Hello,

We supply packaging sample rooms and sign shops, and we want a flatbed CNC knife cutting table of our own, 60 a year. It cuts, creases and marks one sheet at a time from a drawing sent over Ethernet.

The materials are corrugated, solid and honeycomb board and foam. It cuts up to 16 mm thick, and creases and marks up to 8 mm. Every tool must reach the same 1,500 by 2,100 mm. Sheets must lie flat with nothing standing above them, though many jobs cover only a quarter of the table. Cuts go right through, and the table must survive that.

Our targets:
- 1 m/s travel and 5 m/s² acceleration, with 100 N of drag on the tool
- at least 140 N on the creasing tool
- lines that repeat within 0.5 mm
- bed no higher than 900 mm
- floor space of 3.2 by 3.3 m, including everything that moves
- mass under 1,000 kg, as some rooms are upstairs

Each room has a 400 V three-phase outlet of 16 A, from which the table may draw 5.5 kW, and air at 6 bar. The customers already stock blades with a 6 mm round shank, and marker cartridges 10 mm across and 28 mm long with a collar. Please take both. The rooms are full of paper dust, at 10 to 35 °C.

We need emergency stops to EN ISO 13850 at both ends of the table. No tool may sink onto the sheet when air or power fails.

The works that will build it has mills, lathes, a laser, press brakes, printers, routers and a welding shop. Its regular suppliers do castings, mouldings, extrusions, forgings, gears, heat treatment and coatings.

Regards,
Product management

The designer's answer:

**Which part moves, and how far**

The floor space settles the layout. If the sheet moved under a fixed bridge, a 2.1 m bed with 2.1 m of travel would sweep 4.2 m, and I have 3.3. So the bed stands still and a gantry crosses it.

All tools must cover the same area, so their spacing costs travel. Knife and creaser stand 235 mm apart along the beam. 1,500 + 235, plus 42 mm at each end to brake in, asks for 1,819 mm. A 2,400 mm beam, less a 408 mm carriage and two 10 mm buffers, gives 1,972. Along the bed, knife and pen are 82 mm apart, so I need 2,266 mm. A 2,800 mm frame gives 2,500. The bed becomes 2,000 by 2,800 mm.

**Holding a quarter sheet, and cutting through it**

Nothing may stand above the sheet, so suction holds it. With one undivided bed, a quarter sheet would leave three quarters of the holes open. That is 552 holes of 5.5 mm, or 13,100 mm², against a 44 mm suction port of 1,520 mm². The suction would collapse. I divide the bed into four zones, each with its own motorised valve on a common manifold. A 3 kW side-channel blower draws about 0.2 bar.

Each zone is a 12 mm PVC plate with routed grooves under a 4.76 mm perforated aluminium deck. A 3 mm porous felt mat spreads the suction and takes the blade, which goes 1 mm into it. That depth only works on a flat bed, and a welded frame of this size isn't flat. Milling it would need a large portal mill. Instead I pour self-levelling resin 3 mm deep on the tube tops, which finds one level to about 0.1 mm. The rails get 2 mm of steel-filled resin, cast against a ground master bar. The frame itself is S235 tube, sawn and welded: 60 x 120 sides on 100 mm square legs. At 60 a year, sawn tube and folded 1.9 mm sheet for the skirt need no tooling.

**Moving 112 kg round corners**

I estimate 78 kg for the gantry and 34 kg for the carriage. A ball screw along the bed loses at once. With 20 mm lead it must turn at 3,000 rpm for 1 m/s, and even a 40 mm screw over 2.7 m whips at about 700. I use hardened module 1.5 racks. On the long sides their teeth point down, where paper dust can't settle.

One drive on one side would leave the carriage, at the far end, twisting the gantry with 34 kg x 5 m/s² x 1.98 m = 340 N m. So each side has its own servo. With the carriage at one end, that side needs about (39 + 34) x 5 + 100 = 465 N. A 750 W servo straight on the 36 mm pinion gives 2.39 / 0.018 = 133 N. Through a 5:1 belt at 95% it gives 630 N, and at 3,000 rpm still 1.13 m/s. The carriage needs 34 x 5 + 100 = 270 N, and a 400 W servo on the same belt stage gives 335 N. The drives are limited to 1,000 N at the rack, which puts 251 N on a belt that bears 300.

The beam is a three-cell 6063 extrusion, 100 by 190 mm. It weighs about 30 kg, where a 200 x 100 x 5 steel tube would weigh 55. With I near 19.5 million mm⁴, the carriage bends it by 334 x 2,045³ / (48 x 69,000 x 19.5 million) = 0.04 mm. Its rail seats are milled in one set-up. Rails, racks, ball blocks, servos and belts are bought.

**Three tools, two kinds of lift**

A fixed blade has to plough through 16 mm of board, so mine strokes. An eccentric of 0.8 mm gives 1.6 mm of stroke, 18,000 times a minute. Rod, holder, spool and blade weigh 63 g and ask 0.063 x 1,885² x 0.0008 = 180 N of the track roller on the crank. That load varies as a sine, so its cubic mean is 135 N. With the roller's rating of 2,900 N, (2,900 / 135)³ million turns is about 9,000 hours.

The blade must also face along its path. 100 N at the edge of a 5.6 mm blade is 0.28 N m, and the 3:1 steering belt is rated for 2.5. A sprung foot holds the sheet down while the blade withdraws.

Knife depth changes with mat and material, so the knife lift is a 12 x 5 ball screw with a stepper. Such a screw runs back under load, so the motor has a spring brake. The creaser and pen need only up and down, and air does that. At 6 bar a 16 mm cylinder gives 121 N, too little. A 20 mm one gives 188 N, about 155 after friction. The pen's cylinder runs to its own stop, and the marker floats on a spring of 1.3 to 2.7 N. Pilot check valves in the lifting lines hold both tools up without air.

Most head parts are laser-cut, milled or turned from 6061. The knife's rod and spool, which wear, are hardened 42CrMo4.

**Wires, hoses and stopping**

A steel box under the bed holds drives and controller. Cables reach the gantry through one drag chain and the head through a second, which turns on 70 mm, 7.8 times its thickest cable. The blower's warm exhaust leaves under the rear skirt.

A stop button at the front left and one at the rear right open a two-channel relay. The drives brake, the tools lift, and half a second later torque is removed. From 1 m/s, 2,000 N stops 112 kg in 28 mm, or about 31 with the drives' turning parts. With the carriage at one end, one drive carries about 73 kg and needs 37 mm, or about 40 with its turning parts. The limit flags sit 42 mm before the buffers, and each millisecond of delay costs 1 mm, so in that case the gantry may still touch the rubber. Before release the flags along the bed must move in by the delay that tests show; the area has 234 mm to spare.

**Building and servicing it**

The frame is welded, tapped, painted and levelled, and then the resins are poured. Manifold, valves, blower and control box go in while the top is open, and grids, decks and skirt follow. Gantry ends, beam and drives come next, then the carriage. Knife, creaser and pen are built on the bench and screwed to their lifts. For a new drive belt the motor plate lifts off its bearing. For a new blade the foot comes off by one screw.

**Against the brief**

- Area: met. Between the flags all three tools share 1,653 by 2,334 mm.
- Thickness: met for reach. The foot gives way by 22 mm, and a 16 mm sheet uses 18. On 8 mm board the marker uses 10 of its 13 mm. The creasing wheel reaches 3 mm below the mat's top. Cutting each material at full thickness is to be tested.
- Cutting through: 2 mm of felt stays under the blade, but the lift could take it into the deck, so the controller needs a depth limit.
- Speed and acceleration: to be tested. The drives suffice by the workings above, on estimated masses, but the guards below must also allow 1 m/s.
- Creasing force: met, about 155 N from the cylinder at 6 bar, and the tool's own weight adds to it.
- Repeatability: to be tested. The tooth play is 0.1 mm.
- Bed height: met, 816 mm with the mat.
- Floor space: met, about 2.8 by 2.95 m swept. The width includes my estimate of the head chain's loop.
- Mass: 750 to 850 kg by estimate, to be weighed.
- Power: to be tested. The blower, servos and 48 V supply add up to 5.5 kW by rating. The 24 V supply and all losses come on top, but the servos rarely reach their rating together. Rarely isn't never, so the controller must be set to cap their joint power at 1,100 W of their 1,900. Full acceleration at 1 m/s asks 660 + 270 = 930 W at the racks. The turning parts, about 6 kg a drive, and the belts at 95% make it about 1,070 W. With 150 W for the 24 V supply, 5,500 - 3,000 - 600 - 150 - 1,100 = 650 W is left for the losses. The blower's motor, at about 87% efficiency, takes 450 W of that. If the servos and supplies lose more than the other 200 W, the blower must be smaller.
- Blades, markers, air and network: met, with a 6.02 mm seat, a 10.1 mm bore, an 8 bar inlet and an RJ45 socket. The collar's 12 mm and the blades' length are assumed, and the buyer must confirm them.
- Dust and heat: wipers on the guide blocks and a filter fan on the box. How the guides last in paper dust, and the box's temperature at 35 °C, are to be tested.
- Tools staying up: provided for by brake and check valves, to be tested.
- Emergency stops: one at each end. Conformity is still to be assessed.
- Guarding: missed. Buttons alone don't keep a hand away from a moving gantry, so before release the table needs fixed screens on the left, where top plate and chain swing out, and at the rear above the stop button, and light curtains at the front and right, on a relay of their own that stops all but the blower and is reset at the front. At most 0.35 m of floor at the front and 0.4 m on the right is left for their distance, so whether they allow 1 m/s must be shown from the measured stopping time. Also to be worked out are the screens' height and fixing, and how they close the corners to the curtains. The model doesn't yet have the screens, the light curtains or their relay.

I accept some weak spots. Between the flags, the knife can't reach the rear 362 mm of the bed, where the gantry parks, nor the left 217 mm. A 20 mm sheet would use all of the foot's travel. Above 10 mm the pen's cap slides on the sheet. At full left travel the carriage's top plate and chain stand out past the beam. One stays open: a piece over half a zone leaves 92 holes free, or 2,190 mm² against the port's 1,520, and may need film over them, which a trial must show. If the felt doesn't throttle them enough, the zones must also be split across the bed.

design.py (build123d, millimetres) builds the pieces and their assembly, and ends with product, the parts list, where each made piece names the folder of its shop programs. Part 1 of 5:

FILE: design.py
"""Flatbed knife cutting table: vacuum bed, rack-driven gantry, and a head with oscillating knife, creasing wheel and pen."""
import math
from collections import namedtuple
from functools import cache

from build123d import *


X, Y, Z = Vector(1, 0, 0), Vector(0, 1, 0), Vector(0, 0, 1)
SIDES = (1, -1)

# ---------------------------------------------------------------- stock and threads
SKIN_T, COVER_T, BRACKET_T, RING_T = 1.9, 1.52, 3.04, 4.76
THIN_PLATE, PLATE, THICK_PLATE = 9.53, 12.7, 15.88
PITCH = {3: 0.5, 4: 0.7, 5: 0.8, 6: 1, 8: 1.25, 16: 2}
CLEAR = {3: 3.4, 4: 4.5, 5: 5.5, 6: 6.6, 8: 9}
COUNTERBORE = {4: 7.5, 5: 9.5, 6: 11.1, 8: 14}
EDGE, LEAD_IN = 0.4, 0.5  # chamfers on turned edges and on milled seats
FIT, BUSH_FIT = 0.01, 0.03  # interference of bearing rings (k5, N7) and of sintered bushes (s7 in H7)
LOCK_WASHERS, WASHER_T = {4: (4.3, 8), 5: (5.3, 10), 6: (6.4, 11)}, 0.7  # DIN 6798 A: bore and outside; height as pressed
SINK, CLINCH_HOLE, RIVET_HOLE, RIVET_HEAD = 9, 5.4, 9, 1.5  # for M4: ISO 10642 head and clinch nut; for M6: rivet nut

# ---------------------------------------------------------------- frame: origin on the floor, under the middle of the bed
BED_W, BED_L = 2000, 2800
FRAME_X, FRAME_Z = 965, 793  # outer face and top of the frame
SIDE_TUBE, END_TUBE, LEG_TUBE, BEARER_TUBE, BAR_TUBE = (60, 120, 4), (40, 120, 4), (100, 100, 4), (60, 60, 4), (40, 40, 4)  # wide, high, wall
LEG_X, LEG_Y, LEG_BOTTOM, FOOT_D = 833, 1255, 105, 110
LEG_TOP = FRAME_Z - LEG_TUBE[1]
SPAN = 2 * (FRAME_X - SIDE_TUBE[0])
BEARER_Y = (350, 700, 980)
SHELF_Z, SHELF_Y, SHELF_X, SHELF_EARTH_X = 235, (450, 800), (380, 580), 50  # top of the low bars, and the holes in them
EXHAUST_X, FILTER_X, FILTER_SCREW = 230, 150, 20
STRETCHER_Z = SHELF_Z - BAR_TUBE[1] / 2
STRETCHER_X, STRETCHER_Y = (at + (LEG_TUBE[0] - BAR_TUBE[0]) / 2 for at in (LEG_X, LEG_Y))
STRETCHER_L = LEG_Y - LEG_TUBE[0]
SEAT_T, SEAT_H, SEAT_Z = 8, 70, 740
RESIN_T, BEDDING_T, BEDDING_RIB = 3, 2, 3  # the welded frame fits no mill, so resin gives the bed and the rails their true faces
SEAT_X = FRAME_X + SEAT_T + BEDDING_T
ARM_Y, ARM_X, ARM_L, ARM_HOLES = (-800, -150), -980, 300, (-1100, -1040)  # arms under the side chain's tray
ARM_TOP = SHELF_Z - BAR_TUBE[1]

# ---------------------------------------------------------------- bed
ZONES, GRID_W, GRID_T, GRID_GAP, DECK_T, DECK_R, DECK_DROP = 4, 1970, 12, 2, 4.76, 6.4, 30
ZONE_L = BED_L / ZONES
ZONE_Y = [(k - (ZONES - 1) / 2) * ZONE_L for k in range(ZONES)]
GRID_Z = FRAME_Z + RESIN_T
DECK_Z = GRID_Z + GRID_T + DECK_T
GROOVES, GROOVE_PITCH, GROOVE_W, GROOVE_L, GROOVE_DEPTH, HEADER_W = 8, 80, 19.05, 1800, 7, 76
SUCTION_D, SUCTION_COLUMNS = 5.5, 23
PORT_OFFSET, PORT_D, BRANCH_D = 100, 50.1, 44  # socket for 50 mm PVC pipe, and the way through a branch
PORT_Y = [y + math.copysign(PORT_OFFSET, y) for y in ZONE_Y]
DECK_SCREW_X, DECK_SCREW_Y = (310, 935), 330
DECK_SCREWS = [(s * x, t * DECK_SCREW_Y) for x in DECK_SCREW_X for s in SIDES for t in SIDES] + [(s * DECK_SCREW_X[1], 0) for s in SIDES]
BEARER_HOLES = [(s * DECK_SCREW_X[0], t * (ZONE_L / 2 - DECK_SCREW_Y)) for s in SIDES for t in SIDES]
MAT_T, BOARD = 3, (1960, 2300, 4)

# ---------------------------------------------------------------- skirt
SKIRT_BOTTOM, SKIRT_KNEE, SKIRT_FOLD, SKIRT_X = 196, 278, 555, 980
LEDGE_Z, LIP_Z, SKIRT_SCREW_Z = 670, 702, 692
SEAM = 0.5
END_SCREWS = [(x, SKIRT_SCREW_Z) for x in (18, 315, 620, 931)] + [(902, 782)]
END_LOW_X = (18, 700)
SIDE_SCREW_Y, SIDE_LOW_Y = (230, 690, 1230), 450
STOP_BUTTON, PANEL_HOLE = (-805, 741), 22.3  # IEC 60947-5-1 mounting hole
BUTTON_STEM, CONTACTS, CONTACTS_BACK, CONTACTS_ROOM = 22, (30, 40, 40), 52, 50
FITTINGS_Z, RESET_X, SWITCH_X, PANEL_EARTH_X, NETWORK_X, AIR_X, AIR_UNIT, AIR_PORT = 620, 310, 450, 370, 540, 635, (50, 60, 70), 13  # on the rear panel
AIR_SCREWS = [(0, s * (AIR_UNIT[1] / 2 + 8)) for s in SIDES]
VENT_X, VENTS, VENT_PITCH, VENT = (150, 810), 12, 18, (80, 8)  # two rows of slots in the rear panel let the warm air out of the skirt
FRONT_HOLES = [(*STOP_BUTTON, PANEL_HOLE)]
REAR_HOLES = [(x, FITTINGS_Z, d) for x, d in ((RESET_X, PANEL_HOLE), (SWITCH_X, PANEL_HOLE), (PANEL_EARTH_X, CLEAR[4]), (NETWORK_X, PANEL_HOLE), (AIR_X, AIR_PORT + 1.5))] + [(AIR_X, FITTINGS_Z + z, CLINCH_HOLE) for _, z in AIR_SCREWS]
STOP_BLOCK, STOP_Y, STOP_Z = (50, 25, 62), 1385, 737  # its size, its inner face and its middle
STOP_SCREW_Z, STOP_SINK, RACK_STOP_Z, RACK_STOP_L = (736, 758), 7.5, 722, 35
BUFFER_D, BUFFER_L, BUFFER_X, BUFFER_Z = 20, 10, 1011, sum(STOP_SCREW_Z) / 2
FLAG, FLAG_SCREW, X_FLAG_Y, Y_FLAG_X = (50, 16, THIN_PLATE), 12, (-1125, 1341), (-1018, 920)  # a flag stands well proud of the skirt's screws, and its sensor meets it 42 before the buffer; from full speed the gantry stops in 31

# ---------------------------------------------------------------- guides and racks
Guide = namedtuple("Guide", "rail_w rail_h screw hole seat block_w block_h block_l along across tap thread")
HG20 = Guide(20, 17.5, 5, 6, 9, 44, 30, 77.5, 36, 32, 5, 6)  # HGR20 rail with HGH20CA block
HG15 = Guide(15, 15, 4, 4.5, 9.7, 34, 28, 61.4, 26, 26, 4, 5)  # HGR15 rail with HGH15CA block
RAIL_PITCH = 60
X_BLOCK_SINK, Y_BLOCK_SINK, LIFT_BLOCK_SINK = 5.3, 6, 5  # counterbores that leave each screw 0.6 off the floor of its block
X_RAIL_L, Y_RAIL_L, Z1_RAIL_L, Z2_RAIL_L = 2760, 2400, 300, 205
MODULE, TEETH, BACKLASH = 1.5, 24, 0.1
PITCH_R, TOOTH = MODULE * TEETH / 2, math.pi * MODULE
RACK, RACK_HOLE, RACK_BORE, RACK_PITCH, X_RACK_TEETH, Y_RACK_TEETH = 17, 7, 6, 125, 586, 506
X_RAIL_Z, X_RACK_Z = 755, 730

# ---------------------------------------------------------------- belt drive of X and Y: origin on the pinion's axis, on the plate that carries it
BELT_PITCH, BELT_LINE, BELT_BACK = 3, 0.38, 1.2  # 3MGT on X and Y, HTD 3M on the knife
WHEEL_TEETH, MOTOR_TEETH, DRIVE_CENTRES, DRIVE_GAP = 150, 30, 105.5, 30  # belt 513-3MGT-15
POSTS, POST_D = [(x, s * y) for x, y in ((55, 68), (140, 54)) for s in SIDES], 12
PILOT_POSTS, PLAIN_POSTS = POSTS[:2], POSTS[2:]  # the two beside the bearings have a spigot in each plate, and set the seats in line
PILOT_POST_D, POST_SPIGOT, POST_SEAT = 16, (9.97, 3), (10, 3.5)  # across and long; the seat is H7
PINION_Z, KEY, KEY_Z, SET_Z = (-42, -27), (20, 5, 5), 15, 24.5
B6902, B6004, B6000, B608, LR608, B708 = (15, 28, 7), (20, 42, 12), (10, 26, 8), (8, 22, 7), (8, 24, 7), (8, 22, 7)  # bore, outside, width
PINION_SEAT_D, CRANK_SEAT_D, SPINDLE_SEAT_D, THRUST_SEAT_D = (size[1] - FIT for size in (B6902, B6000, B6004, B708))
PINION_JOURNAL, CRANK_JOURNAL, SPINDLE_JOURNAL = (size[0] + FIT for size in (B6902, B6000, B6004))
PINION_TAIL = B6902[0] - FIT  # pulley and outer bearing slide on by hand, and the end screw clamps them
CRANK_PIN, CRANK_TAIL = LR608[0] + FIT, B608[0] + FIT / 2
PLATE_SEAT_D, TAIL_SEAT_D = (size[1] + FIT for size in (B6902, B608))  # H7: a motor plate lifts off its bearing for a new belt, and the crank's rear bearing floats
PLATE_SEAT_DEPTH = B6902[2] + 0.5  # the pinion's outer bearing floats in the motor plate, and the inner one places the shaft
X_PLATE_EDGE, Y_PLATE_EDGE = [(-24, 20), (49, 80), (152, 65)], [(-78, 33), (-31, 80), (62, 80), (152, 65)]  # half outlines; the Y plate is the lid of its guard
GUARD_H, GUARD_SCREW_Y, PLATE_EARTH = DRIVE_GAP + THIN_PLATE - 1, 17, (25, 45)
SEAT_FLOOR_D, SHAFT_THREAD, KEYWAY = 24, 11, (20.1, 3)
BELT_TRAVEL, NUT_PLATE, NUT_PLATE_BORE = 2, 78, 50  # a servo slides so far each way to tighten its belt
PILOT_PLAY = 2 * BELT_TRAVEL + 1
Motor = namedtuple("Motor", "square length pilot holes screw shaft out flange")
SERVO_750 = Motor(80, 105, 70, 90 / math.sqrt(2), 5, 19, 35, 8)
SERVO_400 = Motor(60, 91, 50, 70 / math.sqrt(2), 4, 14, 30, 7.5)
LIFT_MOTOR = Motor(57, 100, 38.1, 47.14, 4, 8, 24, 5)  # NEMA 23
STEER_MOTOR = LIFT_MOTOR._replace(length=123)
STEER_TRAVEL = 1.5  # the steering motor slides so far each way to tighten its belt
LIFT_PILOT_D, STEER_PILOT_D = LIFT_MOTOR.pilot + 0.3, STEER_MOTOR.pilot + 2 * STEER_TRAVEL + 0.5

# ---------------------------------------------------------------- gantry: origin at the middle of the beam's lower front edge
GANTRY_Y, GANTRY_Z = -590, 860
BEAM_L, BEAM_D, BEAM_H = 2400, 100, 190
BEAM_WALL, BEAM_BACK, BEAM_WEB, BEAM_WEB_Z, BEAM_PORT_Y, PORT_THREAD = 8, 5, 4, (72, 128), (28, 72), 14
Y_RAIL_Z, Y_RACK_Y, Y_BUFFER_Z, RAIL_SHOULDER = (52, 177), 80, 110, (2, 4)
END_X = SEAT_X + HG20.block_h  # inner face of the end plates
END_OUT = END_X + THICK_PLATE
HOUSING_Y, HOUSING_BOTTOM, HOUSING_KNEE, HOUSING_TOP, HOUSING_X = 123, -253, -106, -6, 1190
HOUSING_SCREW_Y, HOUSING_SCREW_Z = (-80, 90), (-215, -40)
X_BLOCK_Y = (-55, 75)
X_PINION_Y, X_PINION_Z = -35, X_RACK_Z - RACK + MODULE - PITCH_R - GANTRY_Z
FLAG_GAP, LIFT_GAP, INDEX_GAP = 2.5, 1, 0.6  # sensors reach 4 to steel, 1.6 to aluminium, and 1 to a screw's end; each is set by its thread
X_SENSOR_Y, SENSOR_FACE_X = 108, FRAME_X + FLAG[2] + FLAG_GAP
HOUSING_ENTRY, HOUSING_SLOT, ENTRY_CABLES = (1076, -95), (45, 75, 8), ((9, -21.5), (4, 15))  # in the back of each housing: servo cable and sensor lead
SADDLE, SADDLE_T, SADDLE_Y = 70, 10, (10, 100)
SADDLE_X = END_OUT + COVER_T  # behind a shim, chosen to suit the width of the welded frame
SADDLE_SIDE = [(y, z) for y in (32, 78) for z in (-57, -32)]
SADDLE_TOP = [(SADDLE_X + x, y) for x in (26, 56) for y in (28, 82)]
SADDLE_DOWELS = [(SADDLE_X + x, sum(SADDLE_Y) / 2) for x in (26, 56)]
TRAY_L, TRAY_W, TRAY_H, TRAY_SCREW_X, TRAY_SCREW_Z, TRAY_WINDOW = 1000, 90, 30, (-400, 0, 400), 20, (280, 420)
TRAYS = [(s * TRAY_L / 2, z) for s in (-1, 1) for z in (2, 44)]  # feed tray and chain tray behind the beam
SIDE_TRAY_Y, SIDE_TRAY_W = (-1100, 130), 100
DUCT_X, DUCT_W, DUCT_D, DUCT_Z = -1070, 80, 55, (-235, -30)
SIDE_CHAIN_END, BEAM_CHAIN_END = (100, 60), 230  # fixed and moving end of the side chain; fixed end in its tray
Y_SENSOR, BEAM_EARTH = (-125, 40), (-880, 38)

# ---------------------------------------------------------------- carriage and head, from the gantry's origin
BACK_Y = -HG20.block_h
FACE_Y = BACK_Y - PLATE
CARRIAGE_X, CARRIAGE_Z, COLUMN_Z, NECK_X, NECK_Z = (-280, 128), (25, 240), 485, (-30, 80), 496
Y_BLOCK_X = (-238, 45)
TOP_Z, TOP_X, TOP_Y, TOP_EAR = 218, -426, 155, (-215, 200)
TOP_FACE = TOP_Z + THICK_PLATE
TOP_SCREW_X, TOP_DOWEL_X, TOP_DOWEL = (-255, -170, -60, 35, 75), (-235, 10), (8, 24)
Y_PINION = (-260, Y_RACK_Y + RACK - MODULE + PITCH_R)
Y_DRIVE_TURN = 217
SLIDE_BACK = FACE_Y - HG15.block_h
SLIDE_FACE = SLIDE_BACK - PLATE
LIFT_RAIL_Z = 35
Z1_RAIL_X, Z1_BLOCK_Z, Z1_RANGE = (-12, 100), (90, 215), (-20, 68)
SCREW_X, SCREW_Y, SCREW_LEAD = 25, -60, 5
NUT_BRACKET_X, NUT_BRACKET_Y, NUT_BRACKET_Z, NUT_BRACKET_SCREW_X = (-2, 70), (-86, -44), (270, 300), (5, 60)
NUT_SEAT_D, THRUST_FLOOR_D, CASE_SEAT_D, CRANK_ROOM_D = 22.1, 18, 36, 32
SCREW_END = ((8, 10), (6, 31))  # above the thrust block: journal with its M8x1, and the step for the coupling
NUT_HOLES = [(s * 16 * math.cos(math.radians(30)), t * 8) for s in SIDES for t in SIDES]  # SFU1205 flange
Z1_STOP_X, Z1_SENSOR = 60, (40, 355)
Z1_STOP_Z = (NUT_BRACKET_Z[0] + Z1_RANGE[0] - 5, NUT_BRACKET_Z[1] + Z1_RANGE[1] + 5)
THRUST_W, THRUST_FRONT, THRUST_Z, THRUST_SCREW, THRUST_CAP_PCD = 56, 20, (420, 445), 22, 32
THRUST_PROUD = 0.3  # the bearings stand out of their seat, so that the cap clamps their rings and not the block
THRUST_DEPTH, THRUST_TOP = 2 * B708[2] - THRUST_PROUD, THRUST_Z[1] + THRUST_PROUD
LIFT_PLATE_X, LIFT_PLATE_Y, LIFT_PLATE_SCREW_X, REGULATOR = (-30, 105), -89, (-20, 70), (80, -66)
KNIFE_X, KNIFE_Y = 85, -170
BLOCK_X, BLOCK_FRONT, BLOCK_Z, BLOCK_R, BLOCK_EAR, BLOCK_EAR_T = (-47, 53), -40, (58, 125), 12, 25, 14  # about the knife's axis
BLOCK_BACK = SLIDE_FACE - KNIFE_Y
BLOCK_SCREWS = [(x, z) for x in (BLOCK_X[0] - 17, BLOCK_X[1] + 17) for z in (72, 111)]
SPINDLE_SEAT, SPINDLE_FLOOR_D, CAP_D, CAP_BORE, CAP_PCD = 60, 36, 66, 37, 55  # both tools
CASE_H, CASE_ROOF, CASE_WELL_R, CASE_MOTOR_R = 37, 6, 31, 21.5
CASE_SCREWS = [(-36, -29), (42, -29), (-36, 68), (20, 72)]
CASE_DOWELS, CASE_DOWEL = [(22, -32), (-38, 45)], (6, 16)
STEER_CENTRES, STEER_TURN, STEER_TEETH = 91.4, 32, (54, 18)  # belt 294-3M-9
STEER_AT = (STEER_CENTRES * math.cos(math.radians(STEER_TURN)), STEER_CENTRES * math.sin(math.radians(STEER_TURN)))
CASE_LUG = (STEER_AT[0] + STEER_MOTOR.square / 2 + 3, STEER_AT[1] - STEER_MOTOR.square / 2 - 7)  # its right and front faces
NUT_POCKET, NUT_ROOF = (2 * STEER_TRAVEL + 3, 7.2), 4  # under each of the motor's slots an M4 nut slides, and can't turn
BELT_COVER_SCREWS = [(80, 17), (102, 56)]
STEER_PULLEY_Z, STEER_SET_Z = 136, 152
CASE_TOP = BLOCK_Z[1] + CASE_H
HEAD_D, HEAD_TOP, HEAD_FLAT, HEAD_PCD, CRANK_Z, THROW = 76, 258, 30, 51, 195, 0.8
ROD_D, ROD_BORE, ROD_Z, DRIVE_PIN_Z, BLADE_SET_Z, BLADE_TIP, BLADE_L = 6, 4.55, (12, 260), 21, 1.5, -30, 24
PRESSER_D, SOLE_Z, FOOT_SCREW_Z, FOOT_TRAVEL = 45, -31, 16, 22
PLAY = 0.04  # running fit
BUSH_PLAY = 0.02  # rod and axle are ground to f7: a sintered bush closes to H7 as it is pressed in
ROD_GROUND = ROD_D - BUSH_PLAY
BARREL_X, BARREL_D, BARREL_FLAT, BARREL_Z, BARREL_PCD = -150, 72, 33, (115, 252), 60
BARREL_Y = SLIDE_FACE - BARREL_FLAT
BARREL_SCREW_Z, COUPLING_Z, INDEX_Z, SPINDLE_NECK = (135, 165, 195), 218, 212, 15
CLAMP_SCREW = (8, 24.5)  # of a coupling's upper hub: off the axis, and height
Z2_RAIL_X, Z2_BLOCK_Z, Z2_SLIDE_X, Z2_SLIDE_Z, Z2_STROKE = -205, (140, 204), (-228, -115), (115, 235), 70  # the wheel reaches the mat with 3 of stroke to spare
RAM_BRACKET_HOLE = 5.8  # ISO 273 coarse: the bracket settles where the guide puts the cylinder's rod, and is screwed down last
RAM_X, RAM_Y, LUG, LUG_Z, LUG_SCREW, RAM_BRACKET_SCREW = -135, -58, (34, 24, 16), 206, 11, 22
WHEEL_D, WHEEL_W, WHEEL_Z, FORK_SET_Z, WHEEL_BORE, AXLE_SET_Y = 45, 6, 45.5, 101, 10, 8
AXLE_D = 6 - BUSH_PLAY
PEN_X, PEN_Y, PEN_ANGLE, PEN_Z, PEN_STROKE = -66, -88, (60, 40, 8, 30), 90, 50
PEN_TIP, PEN_FLOAT = 4, 13  # the cylinder runs to its stop; the marker gives way by 2 on the mat and by 6 on the board
COVER_X, COVER_HALF, COVER_NOSE, COVER_FRONT, COVER_CORNER, COVER_R = 22, 106, 40, -128, -73, 8  # inside faces
COVER_Z, COVER_CHIN, COVER_TOP, COVER_BROW, COVER_SCREW_Z = 236, 312, 488, 34, (410, 460)
COVER_GLAND, COVER_NOTCH, ROOF_SLOT_Y = (95, 368), (100, 330), 2
BOARD_AT, BOARD_SIZE, BOARD_HOLES, STANDOFF = (65, 90), (80, 60, 1.6), [(s * 35, t * 25) for s in SIDES for t in SIDES], 8
BOARD_PLUGS = {"trunk": (0, 22), "Y home": (-26, 4), "Z1 home": (-13, 4), "knife index": (0, 4), "creaser index": (13, 4), "creaser up": (26, 4), "creaser valve": (-22, -22), "pen valve": (8, -22)}
PLUG_H, LEAD_HOLE, LEAD_HOLE_D = 7, (95, 400), 22
VALVES_AT, VALVE_SCREW = (-40, 45), 34
CHAIN_Y, CHAIN_FOOT_X, CHAIN_SHELF, CHAIN_SCREW = 145, -406, (-481, 268), 20

# ---------------------------------------------------------------- vacuum and control box
PIPE_OD, PIPE_WALL, PIPE_L, SOCKET = 50, 2.4, 100, 31  # ISO 727 solvent socket
MANIFOLD_D, MANIFOLD_WALL, MANIFOLD_L, MANIFOLD_Z = 110, 4.2, 2480, 335
BRANCH_R, SOCKET_OD, VALVE_HALF = MANIFOLD_D / 2 + 5, 62, 75
VALVE_Z = MANIFOLD_Z + BRANCH_R + PIPE_L + VALVE_HALF - SOCKET
RISER_Z = (MANIFOLD_Z + BRANCH_R, VALVE_Z + VALVE_HALF - SOCKET)
RISER_HOSE_Z, TAIL_L, CLAMP_BACK = (645, 778), 56, 14
BLOWER_Y, INLET_Y, BLOWER_X, MOUNT_H = -sum(SHELF_Y) / 2, 60, 330, 20
MOUNT_Z = SHELF_Z + RIVET_HEAD
FLOOR_Z = MOUNT_Z + MOUNT_H  # blower and control box stand on rubber mounts
FILTER_L, FILTER_D, FILTER_TOP, FILTER_FOOT, HOSE_SPAN, HOSE_OD, SPIGOT = 180, 110, 430, 4, (150, 268), 58, 32
EXHAUST_Z, EXHAUST_BEND, EXHAUST_END = 120, 66, 1430  # the blower's air is 45 K warmer than the room's, so it is led out under the rear of the skirt
BOX_AT, BOX = (-460, sum(SHELF_Y) / 2), (640, 450, 240)
BOX_FOOT_HOLE = 8  # room for the welded frame's scatter, and still a seat for the M6 screw's head
BOX_SLOT, FAN_Z, LID_DROP, LID_PLAY, LID_SCREW_Y = (-170, 185, 200, 56), 110, 20, 1, 150  # the lid's screws face the side panel
MAINS_ENTRY, EARTH_AT, LID_EARTH = (170, 200), (220, -15), (260, -15)  # in the rear wall, the floor and the lid
UNITS = {  # wide, deep, high, and where they stand in the box
    "Servo drive": (55, 150, 155, [(-280, 110), (-220, 110), (-160, 110)]),
    "Stepper drive": (34, 118, 76, [(-50, 110), (0, 110), (50, 110)]),
    "Oscillator drive": (34, 96, 60, [(112, 110)]),
    "Motion controller": (150, 120, 50, [(225, 110)]),
    "Supply 48 V": (50, 170, 115, [(-270, -90)]),
    "Supply 24 V": (40, 150, 97, [(-205, -90)]),
    "Safety relay": (23, 100, 115, [(-150, -90)]),
    "Motor protector": (45, 80, 90, [(-110, -90)]),
    "Contactor": (45, 80, 90, [(-62, -90), (-14, -90), (34, -90)]),
    "Main breaker": (72, 85, 75, [(100, -90)]),
    "Terminal block": (110, 60, 45, [(220, -90)]),
}

X_RANGE = tuple(s * (STOP_Y - BUFFER_L - HOUSING_Y - SKIN_T) - GANTRY_Y for s in (-1, 1))
Y_RANGE = (-BEAM_L / 2 + BUFFER_L - CARRIAGE_X[0], BEAM_L / 2 - BUFFER_L - CARRIAGE_X[1])


# ================================================================ features
def row(length, pitch):
    """Evenly spaced places along a length, about its middle."""
    count = int((length - 20) // pitch) + 1
    return [(k - (count - 1) / 2) * pitch for k in range(count)]


def square(a, b=None):
    return [(s * a / 2, t * (b or a) / 2) for s in SIDES for t in SIDES]


def ring(pcd, count, start=0):
    return [(pcd / 2 * math.cos(a), pcd / 2 * math.sin(a)) for a in (math.radians(start + 360 * k / count) for k in range(count))]


def facing(points, way):
    return [Plane(Vector(p), z_dir=way).location for p in points]


def block(x, y, z, mode=Mode.ADD):
    with Locations((sum(x) / 2, sum(y) / 2, sum(z) / 2)):
        Box(abs(x[1] - x[0]), abs(y[1] - y[0]), abs(z[1] - z[0]), mode=mode)


def boss(points, way, d, length, mode=Mode.ADD):
    with Locations(*facing(points, way)):
        Cylinder(d / 2, length, align=(Align.CENTER, Align.CENTER, Align.MIN), mode=mode)


def holes(points, way, d, depth):
    """Holes into the face that looks along way."""
    boss(points, -way, d, depth, Mode.SUBTRACT)


def tapped(points, way, m, depth):
    """Blind threads, with the core hole and the drill's point below them."""
    core, full = (m - PITCH[m]) / 2, depth + 2 * PITCH[m]
    with Locations(*facing(points, way)):
        add(turned([(0, 0), (m / 2, 0), (m / 2, -depth), (core, -depth), (core, -full), (0, -full - 0.6 * core)]), mode=Mode.SUBTRACT)


def reamed(points, way, d, depth):
    """Blind holes for dowels, with the drill's point below them."""
    with Locations(*facing(points, way)):
        add(turned([(0, 0), (d / 2, 0), (d / 2, -depth), (0, -depth - 0.3 * d)]), mode=Mode.SUBTRACT)


def seat(point, way, d, depth):
    """A bore with a lead-in chamfer."""
    with Locations(*facing([point], way)):
        add(turned([(0, 0), (d / 2 + LEAD_IN, 0), (d / 2, -LEAD_IN), (d / 2, -depth), (0, -depth)]), mode=Mode.SUBTRACT)


def counterbored(points, way, m, depth, sink=None):
    holes(points, way, CLEAR[m], depth)
    holes(points, way, COUNTERBORE[m], sink or m + 0.5)


def outline(points, radius=0, plane=Plane.XY):
    with BuildSketch(plane) as sketch:
        Polygon(*(points if sum(a[0] * b[1] - a[1] * b[0] for a, b in zip(points, points[1:] + points[:1])) > 0 else points[::-1]), align=None)
        if radius:
            fillet(sketch.vertices(), radius)
    return sketch.sketch


def turned(points):
    """A solid of revolution about z, from (radius, z) points."""
    return Solid.revolve(Face(Wire.make_polygon([(r, 0, z) for r, z in points])), 360, Axis.Z)


def profile(start, outside, inside=(), edge=EDGE):
    """A turned section from steps (diameter, up to z), or (diameter, z, diameter there) for a taper; outer corners are broken."""
    def wall(steps):
        points, z = [], start
        for d, end, *taper in steps:
            points += [(d / 2, z), ((taper or [d])[0] / 2, end)]
            z = end
        return points
    corners = wall(outside) + wall(inside or [(0, outside[-1][1])])[::-1]
    corners = [p for p, q in zip(corners, corners[-1:] + corners) if p != q]
    points = []
    for a, b, c in zip(corners[-1:] + corners, corners, corners[1:] + corners[:1]):
        u, v = Vector(*b) - Vector(*a), Vector(*c) - Vector(*b)
        cut = min(edge, u.length / 3, v.length / 3)
        sharp = u.normalized().cross(v.normalized()).Z > 0.99 and b[0] > 0 and edge
        points += [tuple(Vector(*b) - u.normalized() * cut)[:2], tuple(Vector(*b) + v.normalized() * cut)[:2]] if sharp else [b]
    return [(round(r, 3), round(z, 3)) for r, z in points]


def lathed(section):
    with BuildPart() as part:
        revolve(outline(section, plane=Plane.XZ), Axis.Z)
    return part.part


def tube(size, length):
    """A length of hollow section along x, with the corner radii of the stock."""
    wide, high, wall = size
    with BuildSketch(Plane.YZ) as section:
        RectangleRounded(wide, high, 2 * wall)
        RectangleRounded(wide - 2 * wall, high - 2 * wall, wall, mode=Mode.SUBTRACT)
    extrude(section.sketch, length / 2, both=True)


# ================================================================ sheet metal: a flat blank and its bends give the folded piece
Blank = namedtuple("Blank", "flat t bends base", defaults=((), (0, 0)))
Bend = namedtuple("Bend", "start end angle radius")


def k_factor(radius, t):
    return 0.38 if radius <= t else 0.43 if radius <= 3 * t else 0.5


def allowance(angle, radius, t):
    return math.radians(abs(angle)) * (radius + k_factor(radius, t) * t)


def unfolded(points, t, radius=None, base=0):
    """The underside of a folded section, laid flat: each flat's (from, to) and each bend's (middle, angle). The base flat keeps its place."""
    radius, legs = radius or t, [Vector(*b) - Vector(*a) for a, b in zip(points, points[1:])]
    angles = [math.degrees(math.atan2(u.cross(v).Z, u.dot(v))) for u, v in zip(legs, legs[1:])]
    backs = [0, *((radius + t * (a > 0)) * math.tan(math.radians(abs(a)) / 2) for a in angles), 0]
    flats, v = [], 0
    for k, leg in enumerate(legs):
        flats.append((v, v + leg.length - backs[k] - backs[k + 1]))
        v = flats[-1][1] + allowance((angles + [0])[k], radius, t)
    shift = points[base][0] + backs[base] - flats[base][0]
    flats = [(a + shift, b + shift) for a, b in flats]
    return flats, [((f[1] + g[0]) / 2, a) for f, g, a in zip(flats, flats[1:], angles)]


def across(bends, x0, x1, radius):
    return [Bend((x0, v), (x1, v), angle, radius) for v, angle in bends]


def folded(blank):
    """Each flat is extruded, each bend swept about its axis, and what lies beyond a bend turns with it."""
    t, rest, zones, solids = blank.t, blank.flat, [], []
    for bend in blank.bends:
        a, b, wide = Vector(*bend.start), Vector(*bend.end), allowance(bend.angle, bend.radius, blank.t)
        strip = Plane((a + b) / 2, x_dir=b - a, z_dir=Z).location * Face.make_rect((b - a).length + 0.01, wide)
        zones.append((bend, a, (b - a).normalized(), wide, Compound(blank.flat.intersect(strip).faces())))
        rest = rest.cut(strip)

    def fold(face, place):
        solids.append(place * Solid.extrude(face, Z * t))
        for zone in list(zones):
            bend, a, along, wide, area = zone
            if zone not in zones or face.distance_to(area) > 1e-4:
                continue
            zones.remove(zone)
            near = Z.cross(along) * math.copysign(1, (a - face.closest_points(area)[0]).dot(Z.cross(along)))
            root = a - near * wide / 2
            axis = Axis(root + Z * (t + bend.radius if bend.angle > 0 else -bend.radius), near.cross(Z))

            def slice_at(f):
                p = root + near * wide * min(max(f, 1e-4), 1 - 1e-4)
                ends = [(v.center() - p).dot(along) for v in area.intersect(Edge.make_line(p - along * 5000, p + along * 5000)).vertices()]
                p, q = root + along * min(ends), root + along * max(ends)
                return Wire.make_polygon([p, q, q + Z * t, p + Z * t])
            first = Face(slice_at(0))
            if abs(area.area - first.area / t * wide) < 0.01:
                solids.append(place * Solid.revolve(first, abs(bend.angle), Axis(axis.position, axis.direction * math.copysign(1, bend.angle))))
            else:
                solids.append(place * Solid.make_loft([slice_at(k / 8).rotate(axis, bend.angle * k / 8) for k in range(9)]))
            turn = Location(axis.position) * Location((0, 0, 0), axis.direction, bend.angle) * Location(-axis.position - near * wide)
            fold(next(f for f in rest.faces() if not f.is_same(face) and f.distance_to(area) < 1e-4), place * turn)

    fold(next(f for f in rest.faces() if f.is_inside(Vector(*blank.base))), Location())
    return solids[0].fuse(*solids[1:], tol=1e-3).clean() if solids[1:] else solids[0]


def pierce(points, d):
    with Locations(*points):
        Circle(d / 2, mode=Mode.SUBTRACT)


def window(x, y, radius):
    with Locations((sum(x) / 2, sum(y) / 2)):
        RectangleRounded(abs(x[1] - x[0]), abs(y[1] - y[0]), radius, mode=Mode.SUBTRACT)


def box_blank(length, width, high, t):
    """Four walls folded up from a floor of that outside size: where the walls start in the flat, their outline and their bends."""
    wide, x, y = allowance(90, t, t), length / 2 - 2 * t, width / 2 - 2 * t
    wall, u, v = wide + high - 2 * t, x - t / 2, y - t / 2
    corner = [(x + wall, y + t - 0.3), (x + wide + t, y + t - 0.3), (x + wide + t, v), (u, v), (u, y + wide + t), (x + t - 0.3, y + wide + t), (x + t - 0.3, y + wall)]
    points = corner + [(-a, b) for a, b in corner[::-1]] + [(-a, -b) for a, b in corner] + [(a, -b) for a, b in corner[::-1]]
    bends = [Bend((-u, s * (y + wide / 2)), (u, s * (y + wide / 2)), 90, t) for s in SIDES] + [Bend((s * (x + wide / 2), -v), (s * (x + wide / 2), v), 90, t) for s in SIDES]
    return (x + wide - 2 * t, y + wide - 2 * t), outline(points), bends


# ================================================================ frame
def make_side_member():
    wide, high, wall = SIDE_TUBE
    with BuildPart() as part:
        tube(SIDE_TUBE, BED_L - 2 * END_TUBE[0])
        flags = [y + s * FLAG_SCREW for y in X_FLAG_Y for s in SIDES]
        holes([(s * y, -wide / 2, SKIRT_SCREW_Z - FRAME_Z + high / 2) for y in (*SIDE_SCREW_Y, *flags) for s in SIDES], -Y, 4, wall + 1)
        along = [zone + y for zone in ZONE_Y for y in (-DECK_SCREW_Y, 0, DECK_SCREW_Y)]
        holes([(y, 0, high / 2) for y in along[1:-1]], Z, 4, wall + 1)
    return part.part


def make_end_member():
    wide, high, wall = END_TUBE
    middle = FRAME_Z - high / 2
    with BuildPart() as part:
        tube(END_TUBE, 2 * FRAME_X)
        holes([(s * x, -wide / 2, z - middle) for x, z in END_SCREWS for s in SIDES], -Y, 4, wall + 1)
        holes([(s * x, 0, high / 2) for x in DECK_SCREW_X for s in SIDES], Z, 4, wall + 1)
        holes([(STOP_BUTTON[0], -wide / 2, STOP_BUTTON[1] - middle)], -Y, CONTACTS_ROOM, wide)
    return part.part


def make_cross_member(size):
    with BuildPart() as part:
        tube(size, SPAN)
        holes([(x, y, size[1] / 2) for x, y in BEARER_HOLES], Z, 4, size[2] + 1)  # deck screws, or vents for the welding
    return part.part


def make_leg_beam():
    return make_cross_member(LEG_TUBE)


def make_bearer():
    return make_cross_member(BEARER_TUBE)


def make_leg():
    with BuildPart() as part:
        tube(LEG_TUBE, LEG_TOP - LEG_BOTTOM)
    return part.part


def make_foot_plate():
    with BuildPart() as part:
        with BuildSketch():
            RectangleRounded(LEG_TUBE[0] - 4, LEG_TUBE[0] - 4, 6)
        extrude(amount=THICK_PLATE)
        holes([(0, 0, THICK_PLATE)], Z, 16, THICK_PLATE)  # M16 levelling foot
    return part.part


def make_long_stretcher():
    with BuildPart() as part:
        tube(BAR_TUBE, STRETCHER_L)
        holes([(s * SIDE_LOW_Y, -BAR_TUBE[0] / 2, 0) for s in SIDES], -Y, 4, BAR_TUBE[2] + 1)
    return part.part


def make_cross_stretcher():
    with BuildPart() as part:
        tube(BAR_TUBE, 2 * LEG_X - LEG_TUBE[0])
        holes([(s * x, -BAR_TUBE[0] / 2, 0) for x in END_LOW_X for s in SIDES], -Y, 4, BAR_TUBE[2] + 1)
        holes([(s * EXHAUST_X, 0, -BAR_TUBE[1] / 2) for s in SIDES], -Z, RIVET_HOLE, BAR_TUBE[2] + 1)
    return part.part


def make_shelf_bar():
    with BuildPart() as part:
        tube(BAR_TUBE, 2 * STRETCHER_X - BAR_TUBE[0])
        holes([(x, 0, BAR_TUBE[1] / 2) for x in (0, *SHELF_X)], Z, RIVET_HOLE, BAR_TUBE[2] + 1)
        holes([(-EXHAUST_X, 0, -BAR_TUBE[1] / 2)], -Z, RIVET_HOLE, BAR_TUBE[2] + 1)
        holes([(x, 0, BAR_TUBE[1] / 2) for x in (SHELF_EARTH_X, FILTER_X - FILTER_SCREW, FILTER_X + FILTER_SCREW)], Z, 4, BAR_TUBE[2] + 1)
    return part.part


def make_tray_arm():
    with BuildPart() as part:
        tube(BAR_TUBE, ARM_L)
        holes([(x - ARM_X, 0, BAR_TUBE[1] / 2) for x in ARM_HOLES], Z, 4, BAR_TUBE[2] + 1)
    return part.part


X_RACK_HOLES, Y_RACK_HOLES = X_RACK_TEETH * TOOTH - 100, Y_RACK_TEETH * TOOTH
SEAT_SCREWS = [(x, X_RAIL_Z - SEAT_Z) for x in row(X_RAIL_L, RAIL_PITCH)] + [(x, X_RACK_Z - RACK_HOLE - SEAT_Z) for x in row(X_RACK_HOLES, RACK_PITCH)]
STOP_X, STOP_MID = FRAME_X + SEAT_T, STOP_Y + STOP_BLOCK[1] / 2
RACK_MID = SEAT_X + RACK / 2


def make_rail_seat():
    with BuildPart() as part:
        Box(2 * (STOP_Y + STOP_BLOCK[1]), SEAT_H, SEAT_T, align=(Align.CENTER, Align.CENTER, Align.MIN))
        holes([(x, y, SEAT_T) for x, y in SEAT_SCREWS], Z, 5, SEAT_T)
        holes([(s * STOP_MID, z - SEAT_Z, SEAT_T) for z in STOP_SCREW_Z for s in SIDES], Z, 8, SEAT_T)
    return part.part


def make_rail_bedding():
    """Cast between the seat and a ground master bar, which is set parallel to the bed and to its twin. Rail and rack are pushed against the rib."""
    half = STOP_Y - 2
    with BuildPart() as part:
        block((-half, half), (-SEAT_H / 2, SEAT_H / 2), (0, BEDDING_T))
        block((-half, half), (X_RACK_Z - SEAT_Z, X_RAIL_Z - HG20.rail_w / 2 - SEAT_Z), (BEDDING_T, BEDDING_T + BEDDING_RIB))
        holes([(x, y, BEDDING_T) for x, y in SEAT_SCREWS], Z, CLEAR[5], BEDDING_T)
    return part.part


def make_levelling_resin():
    """Poured between dams on the tops of all the tubes at once, so that it finds one level, to about 0.1."""
    top = lambda size: size[0] - 4 * size[2]
    side_x, end_y = FRAME_X - SIDE_TUBE[0] / 2, (BED_L - END_TUBE[0]) / 2
    with BuildPart() as part:
        with BuildSketch():
            with Locations((side_x, 0), (-side_x, 0)):
                Rectangle(top(SIDE_TUBE), 2 * end_y + top(END_TUBE))
            for size, places in ((END_TUBE, [end_y]), (LEG_TUBE, [0, LEG_Y]), (BEARER_TUBE, BEARER_Y)):
                with Locations(*[(0, y) for y in sorted({s * y for y in places for s in SIDES})]):
                    Rectangle(2 * side_x, top(size))
            pierce([(x, zone + y) for zone in ZONE_Y for x, y in DECK_SCREWS], CLEAR[4])
        extrude(amount=RESIN_T)
    return part.part


def make_stop_block():
    """Its two M8 bear 14 kN at the buffer. The screw in its face butts on the rack's end."""
    wide, thick, high = STOP_BLOCK
    with BuildPart() as part:
        block((0, wide), (-thick / 2, thick / 2), (-high / 2, high / 2))
        counterbored([(wide, 0, z - STOP_Z) for z in STOP_SCREW_Z], X, 8, wide, STOP_SINK)
        holes([(x - STOP_X, thick / 2, z - STOP_Z) for x, z in ((BUFFER_X, BUFFER_Z), (RACK_MID, RACK_STOP_Z))], Y, 6, thick)
    return part.part


def make_home_flag():
    with BuildPart() as part:
        with BuildSketch():
            RectangleRounded(*FLAG[:2], 2)
        extrude(amount=FLAG[2])
        with Locations(*[(s * FLAG_SCREW, 0, FLAG[2]) for s in SIDES]):
            CounterSinkHole(CLEAR[4] / 2, SINK / 2, FLAG[2], 90)
    return part.part


# ================================================================ skirt
def skirt_section(inset, *top):
    return [(0, 0), (SKIRT_KNEE - SKIRT_BOTTOM, 0), (SKIRT_FOLD - SKIRT_BOTTOM, inset), *((z - SKIRT_BOTTOM, w) for z, w in top)]


def blank_end_panel(side, fittings=(), vents=()):
    inset, narrow = BED_L / 2 - LEG_Y - LEG_TUBE[0] / 2, LEG_X + LEG_TUBE[0] / 2 + SKIN_T
    (low, slope, high), bends = unfolded(skirt_section(inset, (DECK_Z, inset)), SKIN_T)
    at = lambda z: high[1] - DECK_Z + z
    notch = [at(SEAT_Z + s * (SEAT_H / 2 + 1)) for s in (-1, 1)]
    edge = [(SEAM, 0), (narrow, 0), (narrow, slope[0]), (SKIRT_X, slope[1]), (SKIRT_X, notch[0]), (FRAME_X - 1, notch[0]), (FRAME_X - 1, notch[1]), (BED_W / 2, notch[1]), (BED_W / 2, high[1]), (SEAM, high[1])]
    with BuildSketch() as flat:
        add(outline([(side * x, v) for x, v in edge]))
        pierce([(side * x, at(z)) for x, z in END_SCREWS] + [(side * x, STRETCHER_Z - SKIRT_BOTTOM) for x in END_LOW_X], CLEAR[5])
        for x, z, d in fittings:
            pierce([(x, at(z))], d)
        for x in vents:
            with Locations((x, at(FITTINGS_Z))), GridLocations(VENT_PITCH, 0, VENTS, 1):
                SlotOverall(*VENT, rotation=90, mode=Mode.SUBTRACT)
    lines = across(bends[:1], side * SEAM, side * narrow, SKIN_T) + across(bends[1:], side * SEAM, side * SKIRT_X, SKIN_T)
    return Blank(flat.sketch, SKIN_T, lines, (side * 400, 10))


def make_end_panel_left():
    with BuildPart() as part:
        add(folded(blank_end_panel(-1, FRONT_HOLES)))
    return part.part


def make_end_panel_right():
    with BuildPart() as part:
        add(folded(blank_end_panel(1)))
    return part.part


def make_switch_panel():
    with BuildPart() as part:
        add(folded(blank_end_panel(1, REAR_HOLES, VENT_X)))
    return part.part


def blank_side_panel(side):
    # two halves, which meet in front of the middle leg
    foot = LEG_X + LEG_TUBE[0] / 2
    out, lip = SKIRT_X - SKIN_T - foot, FRAME_X - foot
    flats, bends = unfolded(skirt_section(out, (LEDGE_Z, out), (LEDGE_Z, lip), (LIP_Z, lip)), SKIN_T)
    short, long, top = LEG_Y + LEG_TUBE[0] / 2 - SEAM, BED_L / 2 - SEAM, flats[-1][1]
    edge = [(SEAM, 0), (short, 0), (short, flats[1][0]), (long, flats[1][1]), (long, top), (SEAM, top)]
    with BuildSketch() as flat:
        add(outline([(side * y, v) for y, v in edge]))
        pierce([(side * y, top - LIP_Z + SKIRT_SCREW_Z) for y in SIDE_SCREW_Y], CLEAR[5])
        for y in X_FLAG_Y:  # the panel comes off without the flags
            window([side * abs(y) + s * (FLAG[0] / 2 + 2) for s in SIDES], (top - LIP_Z + SKIRT_SCREW_Z - FLAG[1] / 2 - 2, top + 5), 2)
        pierce([(side * LEG_Y / 2 + s * SIDE_LOW_Y, STRETCHER_Z - SKIRT_BOTTOM) for s in SIDES], CLEAR[5])
    lines = across(bends[:0:-1], side * SEAM, side * long, SKIN_T) + across(bends[:1], side * SEAM, side * short, SKIN_T)
    return Blank(flat.sketch, SKIN_T, lines, (side * 400, 10))


def make_side_panel_left():
    with BuildPart() as part:
        add(folded(blank_side_panel(-1)))
    return part.part


def make_side_panel_right():
    with BuildPart() as part:
        add(folded(blank_side_panel(1)))
    return part.part


# ================================================================ bed and vacuum
def make_grid_plate():
    with BuildPart() as part:
        Box(GRID_W, ZONE_L - GRID_GAP, GRID_T, align=(Align.CENTER, Align.CENTER, Align.MIN))
        with BuildSketch(Plane.XY.offset(GRID_T)):
            with GridLocations(0, GROOVE_PITCH, 1, GROOVES):
                SlotOverall(GROOVE_L, GROOVE_W)
            Rectangle(HEADER_W, (GROOVES - 1) * GROOVE_PITCH)
        extrude(amount=-GROOVE_DEPTH, mode=Mode.SUBTRACT)
        holes([(0, -PORT_OFFSET, GRID_T)], Z, PORT_D, GRID_T)
        holes([(x, y, GRID_T) for x, y in DECK_SCREWS], Z, CLEAR[6], GRID_T)  # room for the PVC to grow
    return part.part


def blank_deck():
    half, drop = BED_W / 2 - DECK_T, DECK_T - DECK_DROP
    flats, bends = unfolded([(-half, drop), (-half, 0), (half, 0), (half, drop)], DECK_T, DECK_R, base=1)
    with BuildSketch() as flat:
        Rectangle(ZONE_L, 2 * flats[-1][1])
        pierce([p.position for p in GridLocations(GROOVE_PITCH, GROOVE_PITCH, GROOVES, SUCTION_COLUMNS).local_locations], SUCTION_D)
    return Blank(flat.sketch, DECK_T, across(bends, -ZONE_L / 2, ZONE_L / 2, DECK_R))


def make_deck():
    with BuildPart() as part:
        add(folded(blank_deck()))
        with Locations(*[(y, x, DECK_T) for x, y in DECK_SCREWS]):
            CounterSinkHole(CLEAR[4] / 2, SINK / 2, DECK_T, 90)
    return part.part


def make_manifold():
    with BuildPart() as part:
        with BuildSketch(Plane.YZ):
            Circle(MANIFOLD_D / 2)
            Circle(MANIFOLD_D / 2 - MANIFOLD_WALL, mode=Mode.SUBTRACT)
        extrude(amount=MANIFOLD_L / 2, both=True)
        holes([(y, 0, MANIFOLD_D / 2) for y in PORT_Y], Z, BRANCH_D, 20)
        holes([(BLOWER_Y + INLET_Y, -MANIFOLD_D / 2, 0)], -Y, BRANCH_D, 20)
    return part.part


def make_pipe():
    with BuildPart() as part:
        with BuildSketch():
            Circle(PIPE_OD / 2)
            Circle(PIPE_OD / 2 - PIPE_WALL, mode=Mode.SUBTRACT)
        extrude(amount=PIPE_L)
    return part.part


# ================================================================ control box and cable ways
def unit_screws(name):
    wide, deep, high, places = UNITS[name]
    return [(x, y + s * (deep / 2 + 8)) for x, y in places for s in SIDES]


def blank_control_box():
    (x0, y0), edge, bends = box_blank(*BOX, SKIN_T)
    x, z, wide, high = BOX_SLOT
    with BuildSketch() as flat:
        add(edge)
        pierce([(-x - BOX_AT[0], y - BOX_AT[1]) for x in SHELF_X for y in SHELF_Y], BOX_FOOT_HOLE)
        pierce([p for name in UNITS for p in unit_screws(name)] + [EARTH_AT], CLINCH_HOLE)
        pierce([(MAINS_ENTRY[0], y0 + MAINS_ENTRY[1])], 25.2)  # M25 gland
        pierce([(-x0 - BOX[2] - 2 * SKIN_T + 12, s * LID_SCREW_Y) for s in SIDES], CLINCH_HOLE)
        window((x - wide / 2, x + wide / 2), (y0 + z - high / 2, y0 + z + high / 2), 10)
        pierce([(x0 + FAN_Z, 0)], 112)  # 120 mm filter fan
        pierce([(x0 + FAN_Z + u, v) for u, v in square(105)], CLINCH_HOLE)
        with Locations((-x0 - FAN_Z, 0)), GridLocations(16, 0, 7, 1):
            SlotOverall(160, 6, rotation=90, mode=Mode.SUBTRACT)
    return Blank(flat.sketch, SKIN_T, bends)


def make_control_box():
    with BuildPart() as part:
        add(folded(blank_control_box()))
    return part.part


def blank_box_lid():
    (x0, y0), edge, bends = box_blank(BOX[0] + 2 * SKIN_T + LID_PLAY, BOX[1] + 2 * SKIN_T + LID_PLAY, LID_DROP, SKIN_T)
    with BuildSketch() as flat:
        add(edge)
        pierce([(-x0 - 12, s * LID_SCREW_Y) for s in SIDES], CLEAR[5])
        pierce([(LID_EARTH[0] - LID_PLAY / 2, -LID_EARTH[1])], CLEAR[4])
    return Blank(flat.sketch, SKIN_T, bends)


def make_box_lid():
    with BuildPart() as part:
        add(folded(blank_box_lid()))
    return part.part

def channel(length, wide, high, t):
    """A U of that outside size along x: its flat outline, its bends, and where its walls' feet lie in the flat."""
    flats, bends = unfolded([(-wide / 2, high), (-wide / 2, 0), (wide / 2, 0), (wide / 2, high)], t, base=1)
    with BuildSketch() as flat:
        Rectangle(length, 2 * flats[-1][1])
    return flat.sketch, across(bends, -length / 2, length / 2, t), flats[-1][1] - high


def blank_beam_tray():
    edge, bends, foot = channel(TRAY_L, TRAY_W, TRAY_H, SKIN_T)
    with BuildSketch() as flat:
        add(edge)
        pierce([(x, -foot - TRAY_SCREW_Z) for x in TRAY_SCREW_X], CLEAR[6])
        pierce([(x, foot + TRAY_SCREW_Z) for x in TRAY_SCREW_X], 11)  # for the screws and their driver
        window(TRAY_WINDOW, (-32, 32), 8)
        pierce([(BEAM_CHAIN_END, s * CHAIN_SCREW) for s in SIDES], CLINCH_HOLE)
    return Blank(flat.sketch, SKIN_T, bends)


def make_beam_tray():
    with BuildPart() as part:
        add(folded(blank_beam_tray()))
    return part.part


def blank_side_tray():
    middle = sum(SIDE_TRAY_Y) / 2
    edge, bends, foot = channel(SIDE_TRAY_Y[1] - SIDE_TRAY_Y[0], SIDE_TRAY_W, TRAY_H, SKIN_T)
    with BuildSketch() as flat:
        add(edge)
        pierce([(y - middle, DUCT_X - x) for y in ARM_Y for x in ARM_HOLES], CLEAR[5])
        pierce([(SIDE_CHAIN_END[0] - middle, s * CHAIN_SCREW) for s in SIDES], CLINCH_HOLE)
    return Blank(flat.sketch, SKIN_T, bends)


def make_side_tray():
    with BuildPart() as part:
        add(folded(blank_side_tray()))
    return part.part


def blank_cable_duct():
    edge, bends, foot = channel(DUCT_Z[1] - DUCT_Z[0], DUCT_W, DUCT_D, SKIN_T)
    return Blank(edge, SKIN_T, bends)


def make_cable_duct():
    with BuildPart() as part:
        add(folded(blank_cable_duct()))
    return part.part


def blank_chain_bracket():
    rise, riser = CHAIN_SHELF[1] - BRACKET_T - TOP_FACE, CHAIN_FOOT_X - TOP_X
    end = CHAIN_FOOT_X - CHAIN_SHELF[0]
    flats, bends = unfolded([(-14, 0), (riser, 0), (riser, rise), (end, rise)], BRACKET_T)
    with BuildSketch() as flat:
        add(outline([(-35, -14), (35, -14), (35, flats[-1][1]), (-35, flats[-1][1])], 3))
        pierce([(s * CHAIN_SCREW, -2) for s in SIDES], CLEAR[5])
        pierce([(s * CHAIN_SCREW, flats[-1][1] - 25) for s in SIDES], CLINCH_HOLE)
    return Blank(flat.sketch, BRACKET_T, across(bends, -35, 35, BRACKET_T))


def make_chain_bracket():
    with BuildPart() as part:
        add(folded(blank_chain_bracket()))
    return part.part


# ================================================================ gantry
BEAM_PORTS = [(y, z) for y in BEAM_PORT_Y for z in BEAM_WEB_Z]


def beam_section():
    levels = (BEAM_WALL - BEAM_WEB / 2, *BEAM_WEB_Z, BEAM_H - BEAM_WALL + BEAM_WEB / 2)
    with BuildSketch() as section:
        RectangleRounded(BEAM_D, BEAM_H, 2, align=Align.MIN)
        for low, high in zip(levels, levels[1:]):
            window((BEAM_WALL, BEAM_D - BEAM_BACK), (low + BEAM_WEB / 2, high - BEAM_WEB / 2), 2)
        with Locations(*[(0, z - HG20.rail_w / 2) for z in Y_RAIL_Z]):  # a shoulder under each rail
            Rectangle(*RAIL_SHOULDER, align=Align.MAX)
        with Locations(*BEAM_PORTS):
            Circle(6)
        pierce(BEAM_PORTS, 5 - PITCH[5])  # screw ports
    return section.sketch


def make_beam():
    with BuildPart() as part:
        extrude(Plane.YZ * beam_section(), BEAM_L / 2, both=True)
        holes([(x, 0, z) for x in row(Y_RAIL_L, RAIL_PITCH) for z in Y_RAIL_Z], -Y, 5, BEAM_WALL + 1)
        holes([(x, Y_RACK_Y + RACK_HOLE, BEAM_H) for x in row(Y_RACK_TEETH * TOOTH, RACK_PITCH)], Z, 5, BEAM_WALL + 1)
        holes([(x + s * FLAG_SCREW, Y_SENSOR[1], BEAM_H) for x in Y_FLAG_X for s in SIDES], Z, 4, BEAM_WALL + 1)
        holes([(BEAM_EARTH[0], BEAM_D, BEAM_EARTH[1])], Y, 4, BEAM_BACK + 1)
        holes([(x + shift, BEAM_D, z + TRAY_SCREW_Z) for x in TRAY_SCREW_X for shift, z in TRAYS], Y, 5, BEAM_BACK + 1)
        holes([(s * x, y, 0) for x, y in SADDLE_TOP + SADDLE_DOWELS for s in SIDES], -Z, 6, BEAM_WALL + 1)
        for s in SIDES:
            holes([(s * BEAM_L / 2, y, z) for y, z in BEAM_PORTS], X * s, 5, PORT_THREAD)
    return part.part


def make_beam_cap():
    buffer_y = (BACK_Y + FACE_Y) / 2
    with BuildPart() as part:
        extrude(outline([(-20, 0), (BEAM_D, 0), (BEAM_D, BEAM_H), (-20, BEAM_H), (-20, Y_BUFFER_Z + 32), (-50, Y_BUFFER_Z + 16), (-50, Y_BUFFER_Z - 16), (-20, Y_BUFFER_Z - 32)], 4), THIN_PLATE)
        holes([(y, z, THIN_PLATE) for y, z in BEAM_PORTS], Z, CLEAR[5], THIN_PLATE)
        holes([(buffer_y, Y_BUFFER_Z, THIN_PLATE)], Z, 6, THIN_PLATE)
    return part.part


def make_saddle():
    middle = sum(SADDLE_Y) / 2
    with BuildPart() as part:
        extrude(outline([(0, 0), (SADDLE, 0), (SADDLE, -SADDLE_T), (SADDLE_T, -SADDLE_T), (SADDLE_T, -SADDLE), (0, -SADDLE)], plane=Plane.XZ), SADDLE_Y[1] - middle, both=True)
        holes([(0, y - middle, z) for y, z in SADDLE_SIDE], -X, CLEAR[8], SADDLE_T)
        holes([(x - SADDLE_X, y - middle, 0) for x, y in SADDLE_TOP], Z, CLEAR[6], SADDLE_T)
        holes([(x - SADDLE_X, y - middle, 0) for x, y in SADDLE_DOWELS], Z, 6, SADDLE_T)
    return part.part


def make_saddle_shim():
    middle = sum(SADDLE_Y) / 2
    with BuildPart() as part:
        with BuildSketch():
            with Locations((0, -SADDLE / 2)):
                RectangleRounded(SADDLE_Y[1] - SADDLE_Y[0], SADDLE - 2, 3)
            pierce([(y - middle, z) for y, z in SADDLE_SIDE], CLEAR[8])
        extrude(amount=COVER_T)
    return part.part


def block_holes(guide, centres):
    return [(a + u, b + v) for a, b in centres for u, v in square(guide.along, guide.across)]


X_BLOCK_SCREWS = block_holes(HG20, [(y, X_RAIL_Z - GANTRY_Z) for y in X_BLOCK_Y])
HOUSING_SECTION = [(HOUSING_Y, HOUSING_BOTTOM), (-HOUSING_Y, HOUSING_BOTTOM), (-HOUSING_Y, HOUSING_KNEE), (0, HOUSING_TOP)]


def drive_seat(place, thick):
    """What a plate needs to carry a belt drive: the pinion's bearing seat, and the posts' threads and seats."""
    way = (place * Pos(Z)).position - place.position
    seat(place.position, way, PINION_SEAT_D, B6902[2])
    holes([place.position], way, SEAT_FLOOR_D, thick)
    holes([(place * Pos(*p)).position for p in POSTS], way, 6, thick)
    for p in PILOT_POSTS:
        seat((place * Pos(*p)).position, way, *POST_SEAT)


def make_end_plate(side):
    """Lies in x (along the bed) and y (up); its outer face looks along z times side."""
    way, face = Z * side, side * THICK_PLATE
    with BuildPart() as part:
        extrude(outline(HOUSING_SECTION[:3] + [(8, 0), (HOUSING_Y, 0)], 3), THICK_PLATE, dir=way)
        drive_seat(Plane((X_PINION_Y, X_PINION_Z, face), x_dir=X, z_dir=way).location, THICK_PLATE)
        counterbored([(y, z, face) for y, z in X_BLOCK_SCREWS], way, 5, THICK_PLATE, X_BLOCK_SINK)
        holes([(y, z, face) for y, z in SADDLE_SIDE], way, 8, THICK_PLATE)
        holes([(X_SENSOR_Y, SKIRT_SCREW_Z - GANTRY_Z, face)], way, 12, THICK_PLATE)  # M12x1 sensor
        tapped([(y, HOUSING_BOTTOM, face / 2) for y in HOUSING_SCREW_Y], -Y, 4, 10)
        tapped([(HOUSING_Y, z, face / 2) for z in HOUSING_SCREW_Z], X, 4, 10)
    return part.part


def make_end_plate_right():
    return make_end_plate(1)


def make_end_plate_left():
    return make_end_plate(-1)


HOUSING_W = HOUSING_X - SKIN_T - END_X - 1


def blank_housing_front(side):
    """Bottom, front and slope of an end housing, from the rear edge of the bottom."""
    section = [(HOUSING_Y - y, HOUSING_BOTTOM - z) for y, z in HOUSING_SECTION]
    flats, bends = unfolded(section, SKIN_T)
    with BuildSketch() as flat:
        add(outline([(0, SKIN_T), (side * HOUSING_W, SKIN_T), (side * HOUSING_W, flats[-1][1]), (0, flats[-1][1])]))
        pierce([(side * (THICK_PLATE / 2 - 1), HOUSING_Y - y) for y in HOUSING_SCREW_Y], CLEAR[4])
        if side < 0:
            pierce([(DUCT_X + END_X + 1 + s * CHAIN_SCREW, HOUSING_Y - SIDE_CHAIN_END[1]) for s in SIDES], CLINCH_HOLE)
    return Blank(flat.sketch, SKIN_T, across(bends[::-1], 0, side * HOUSING_W, SKIN_T), (side * 90, 90))
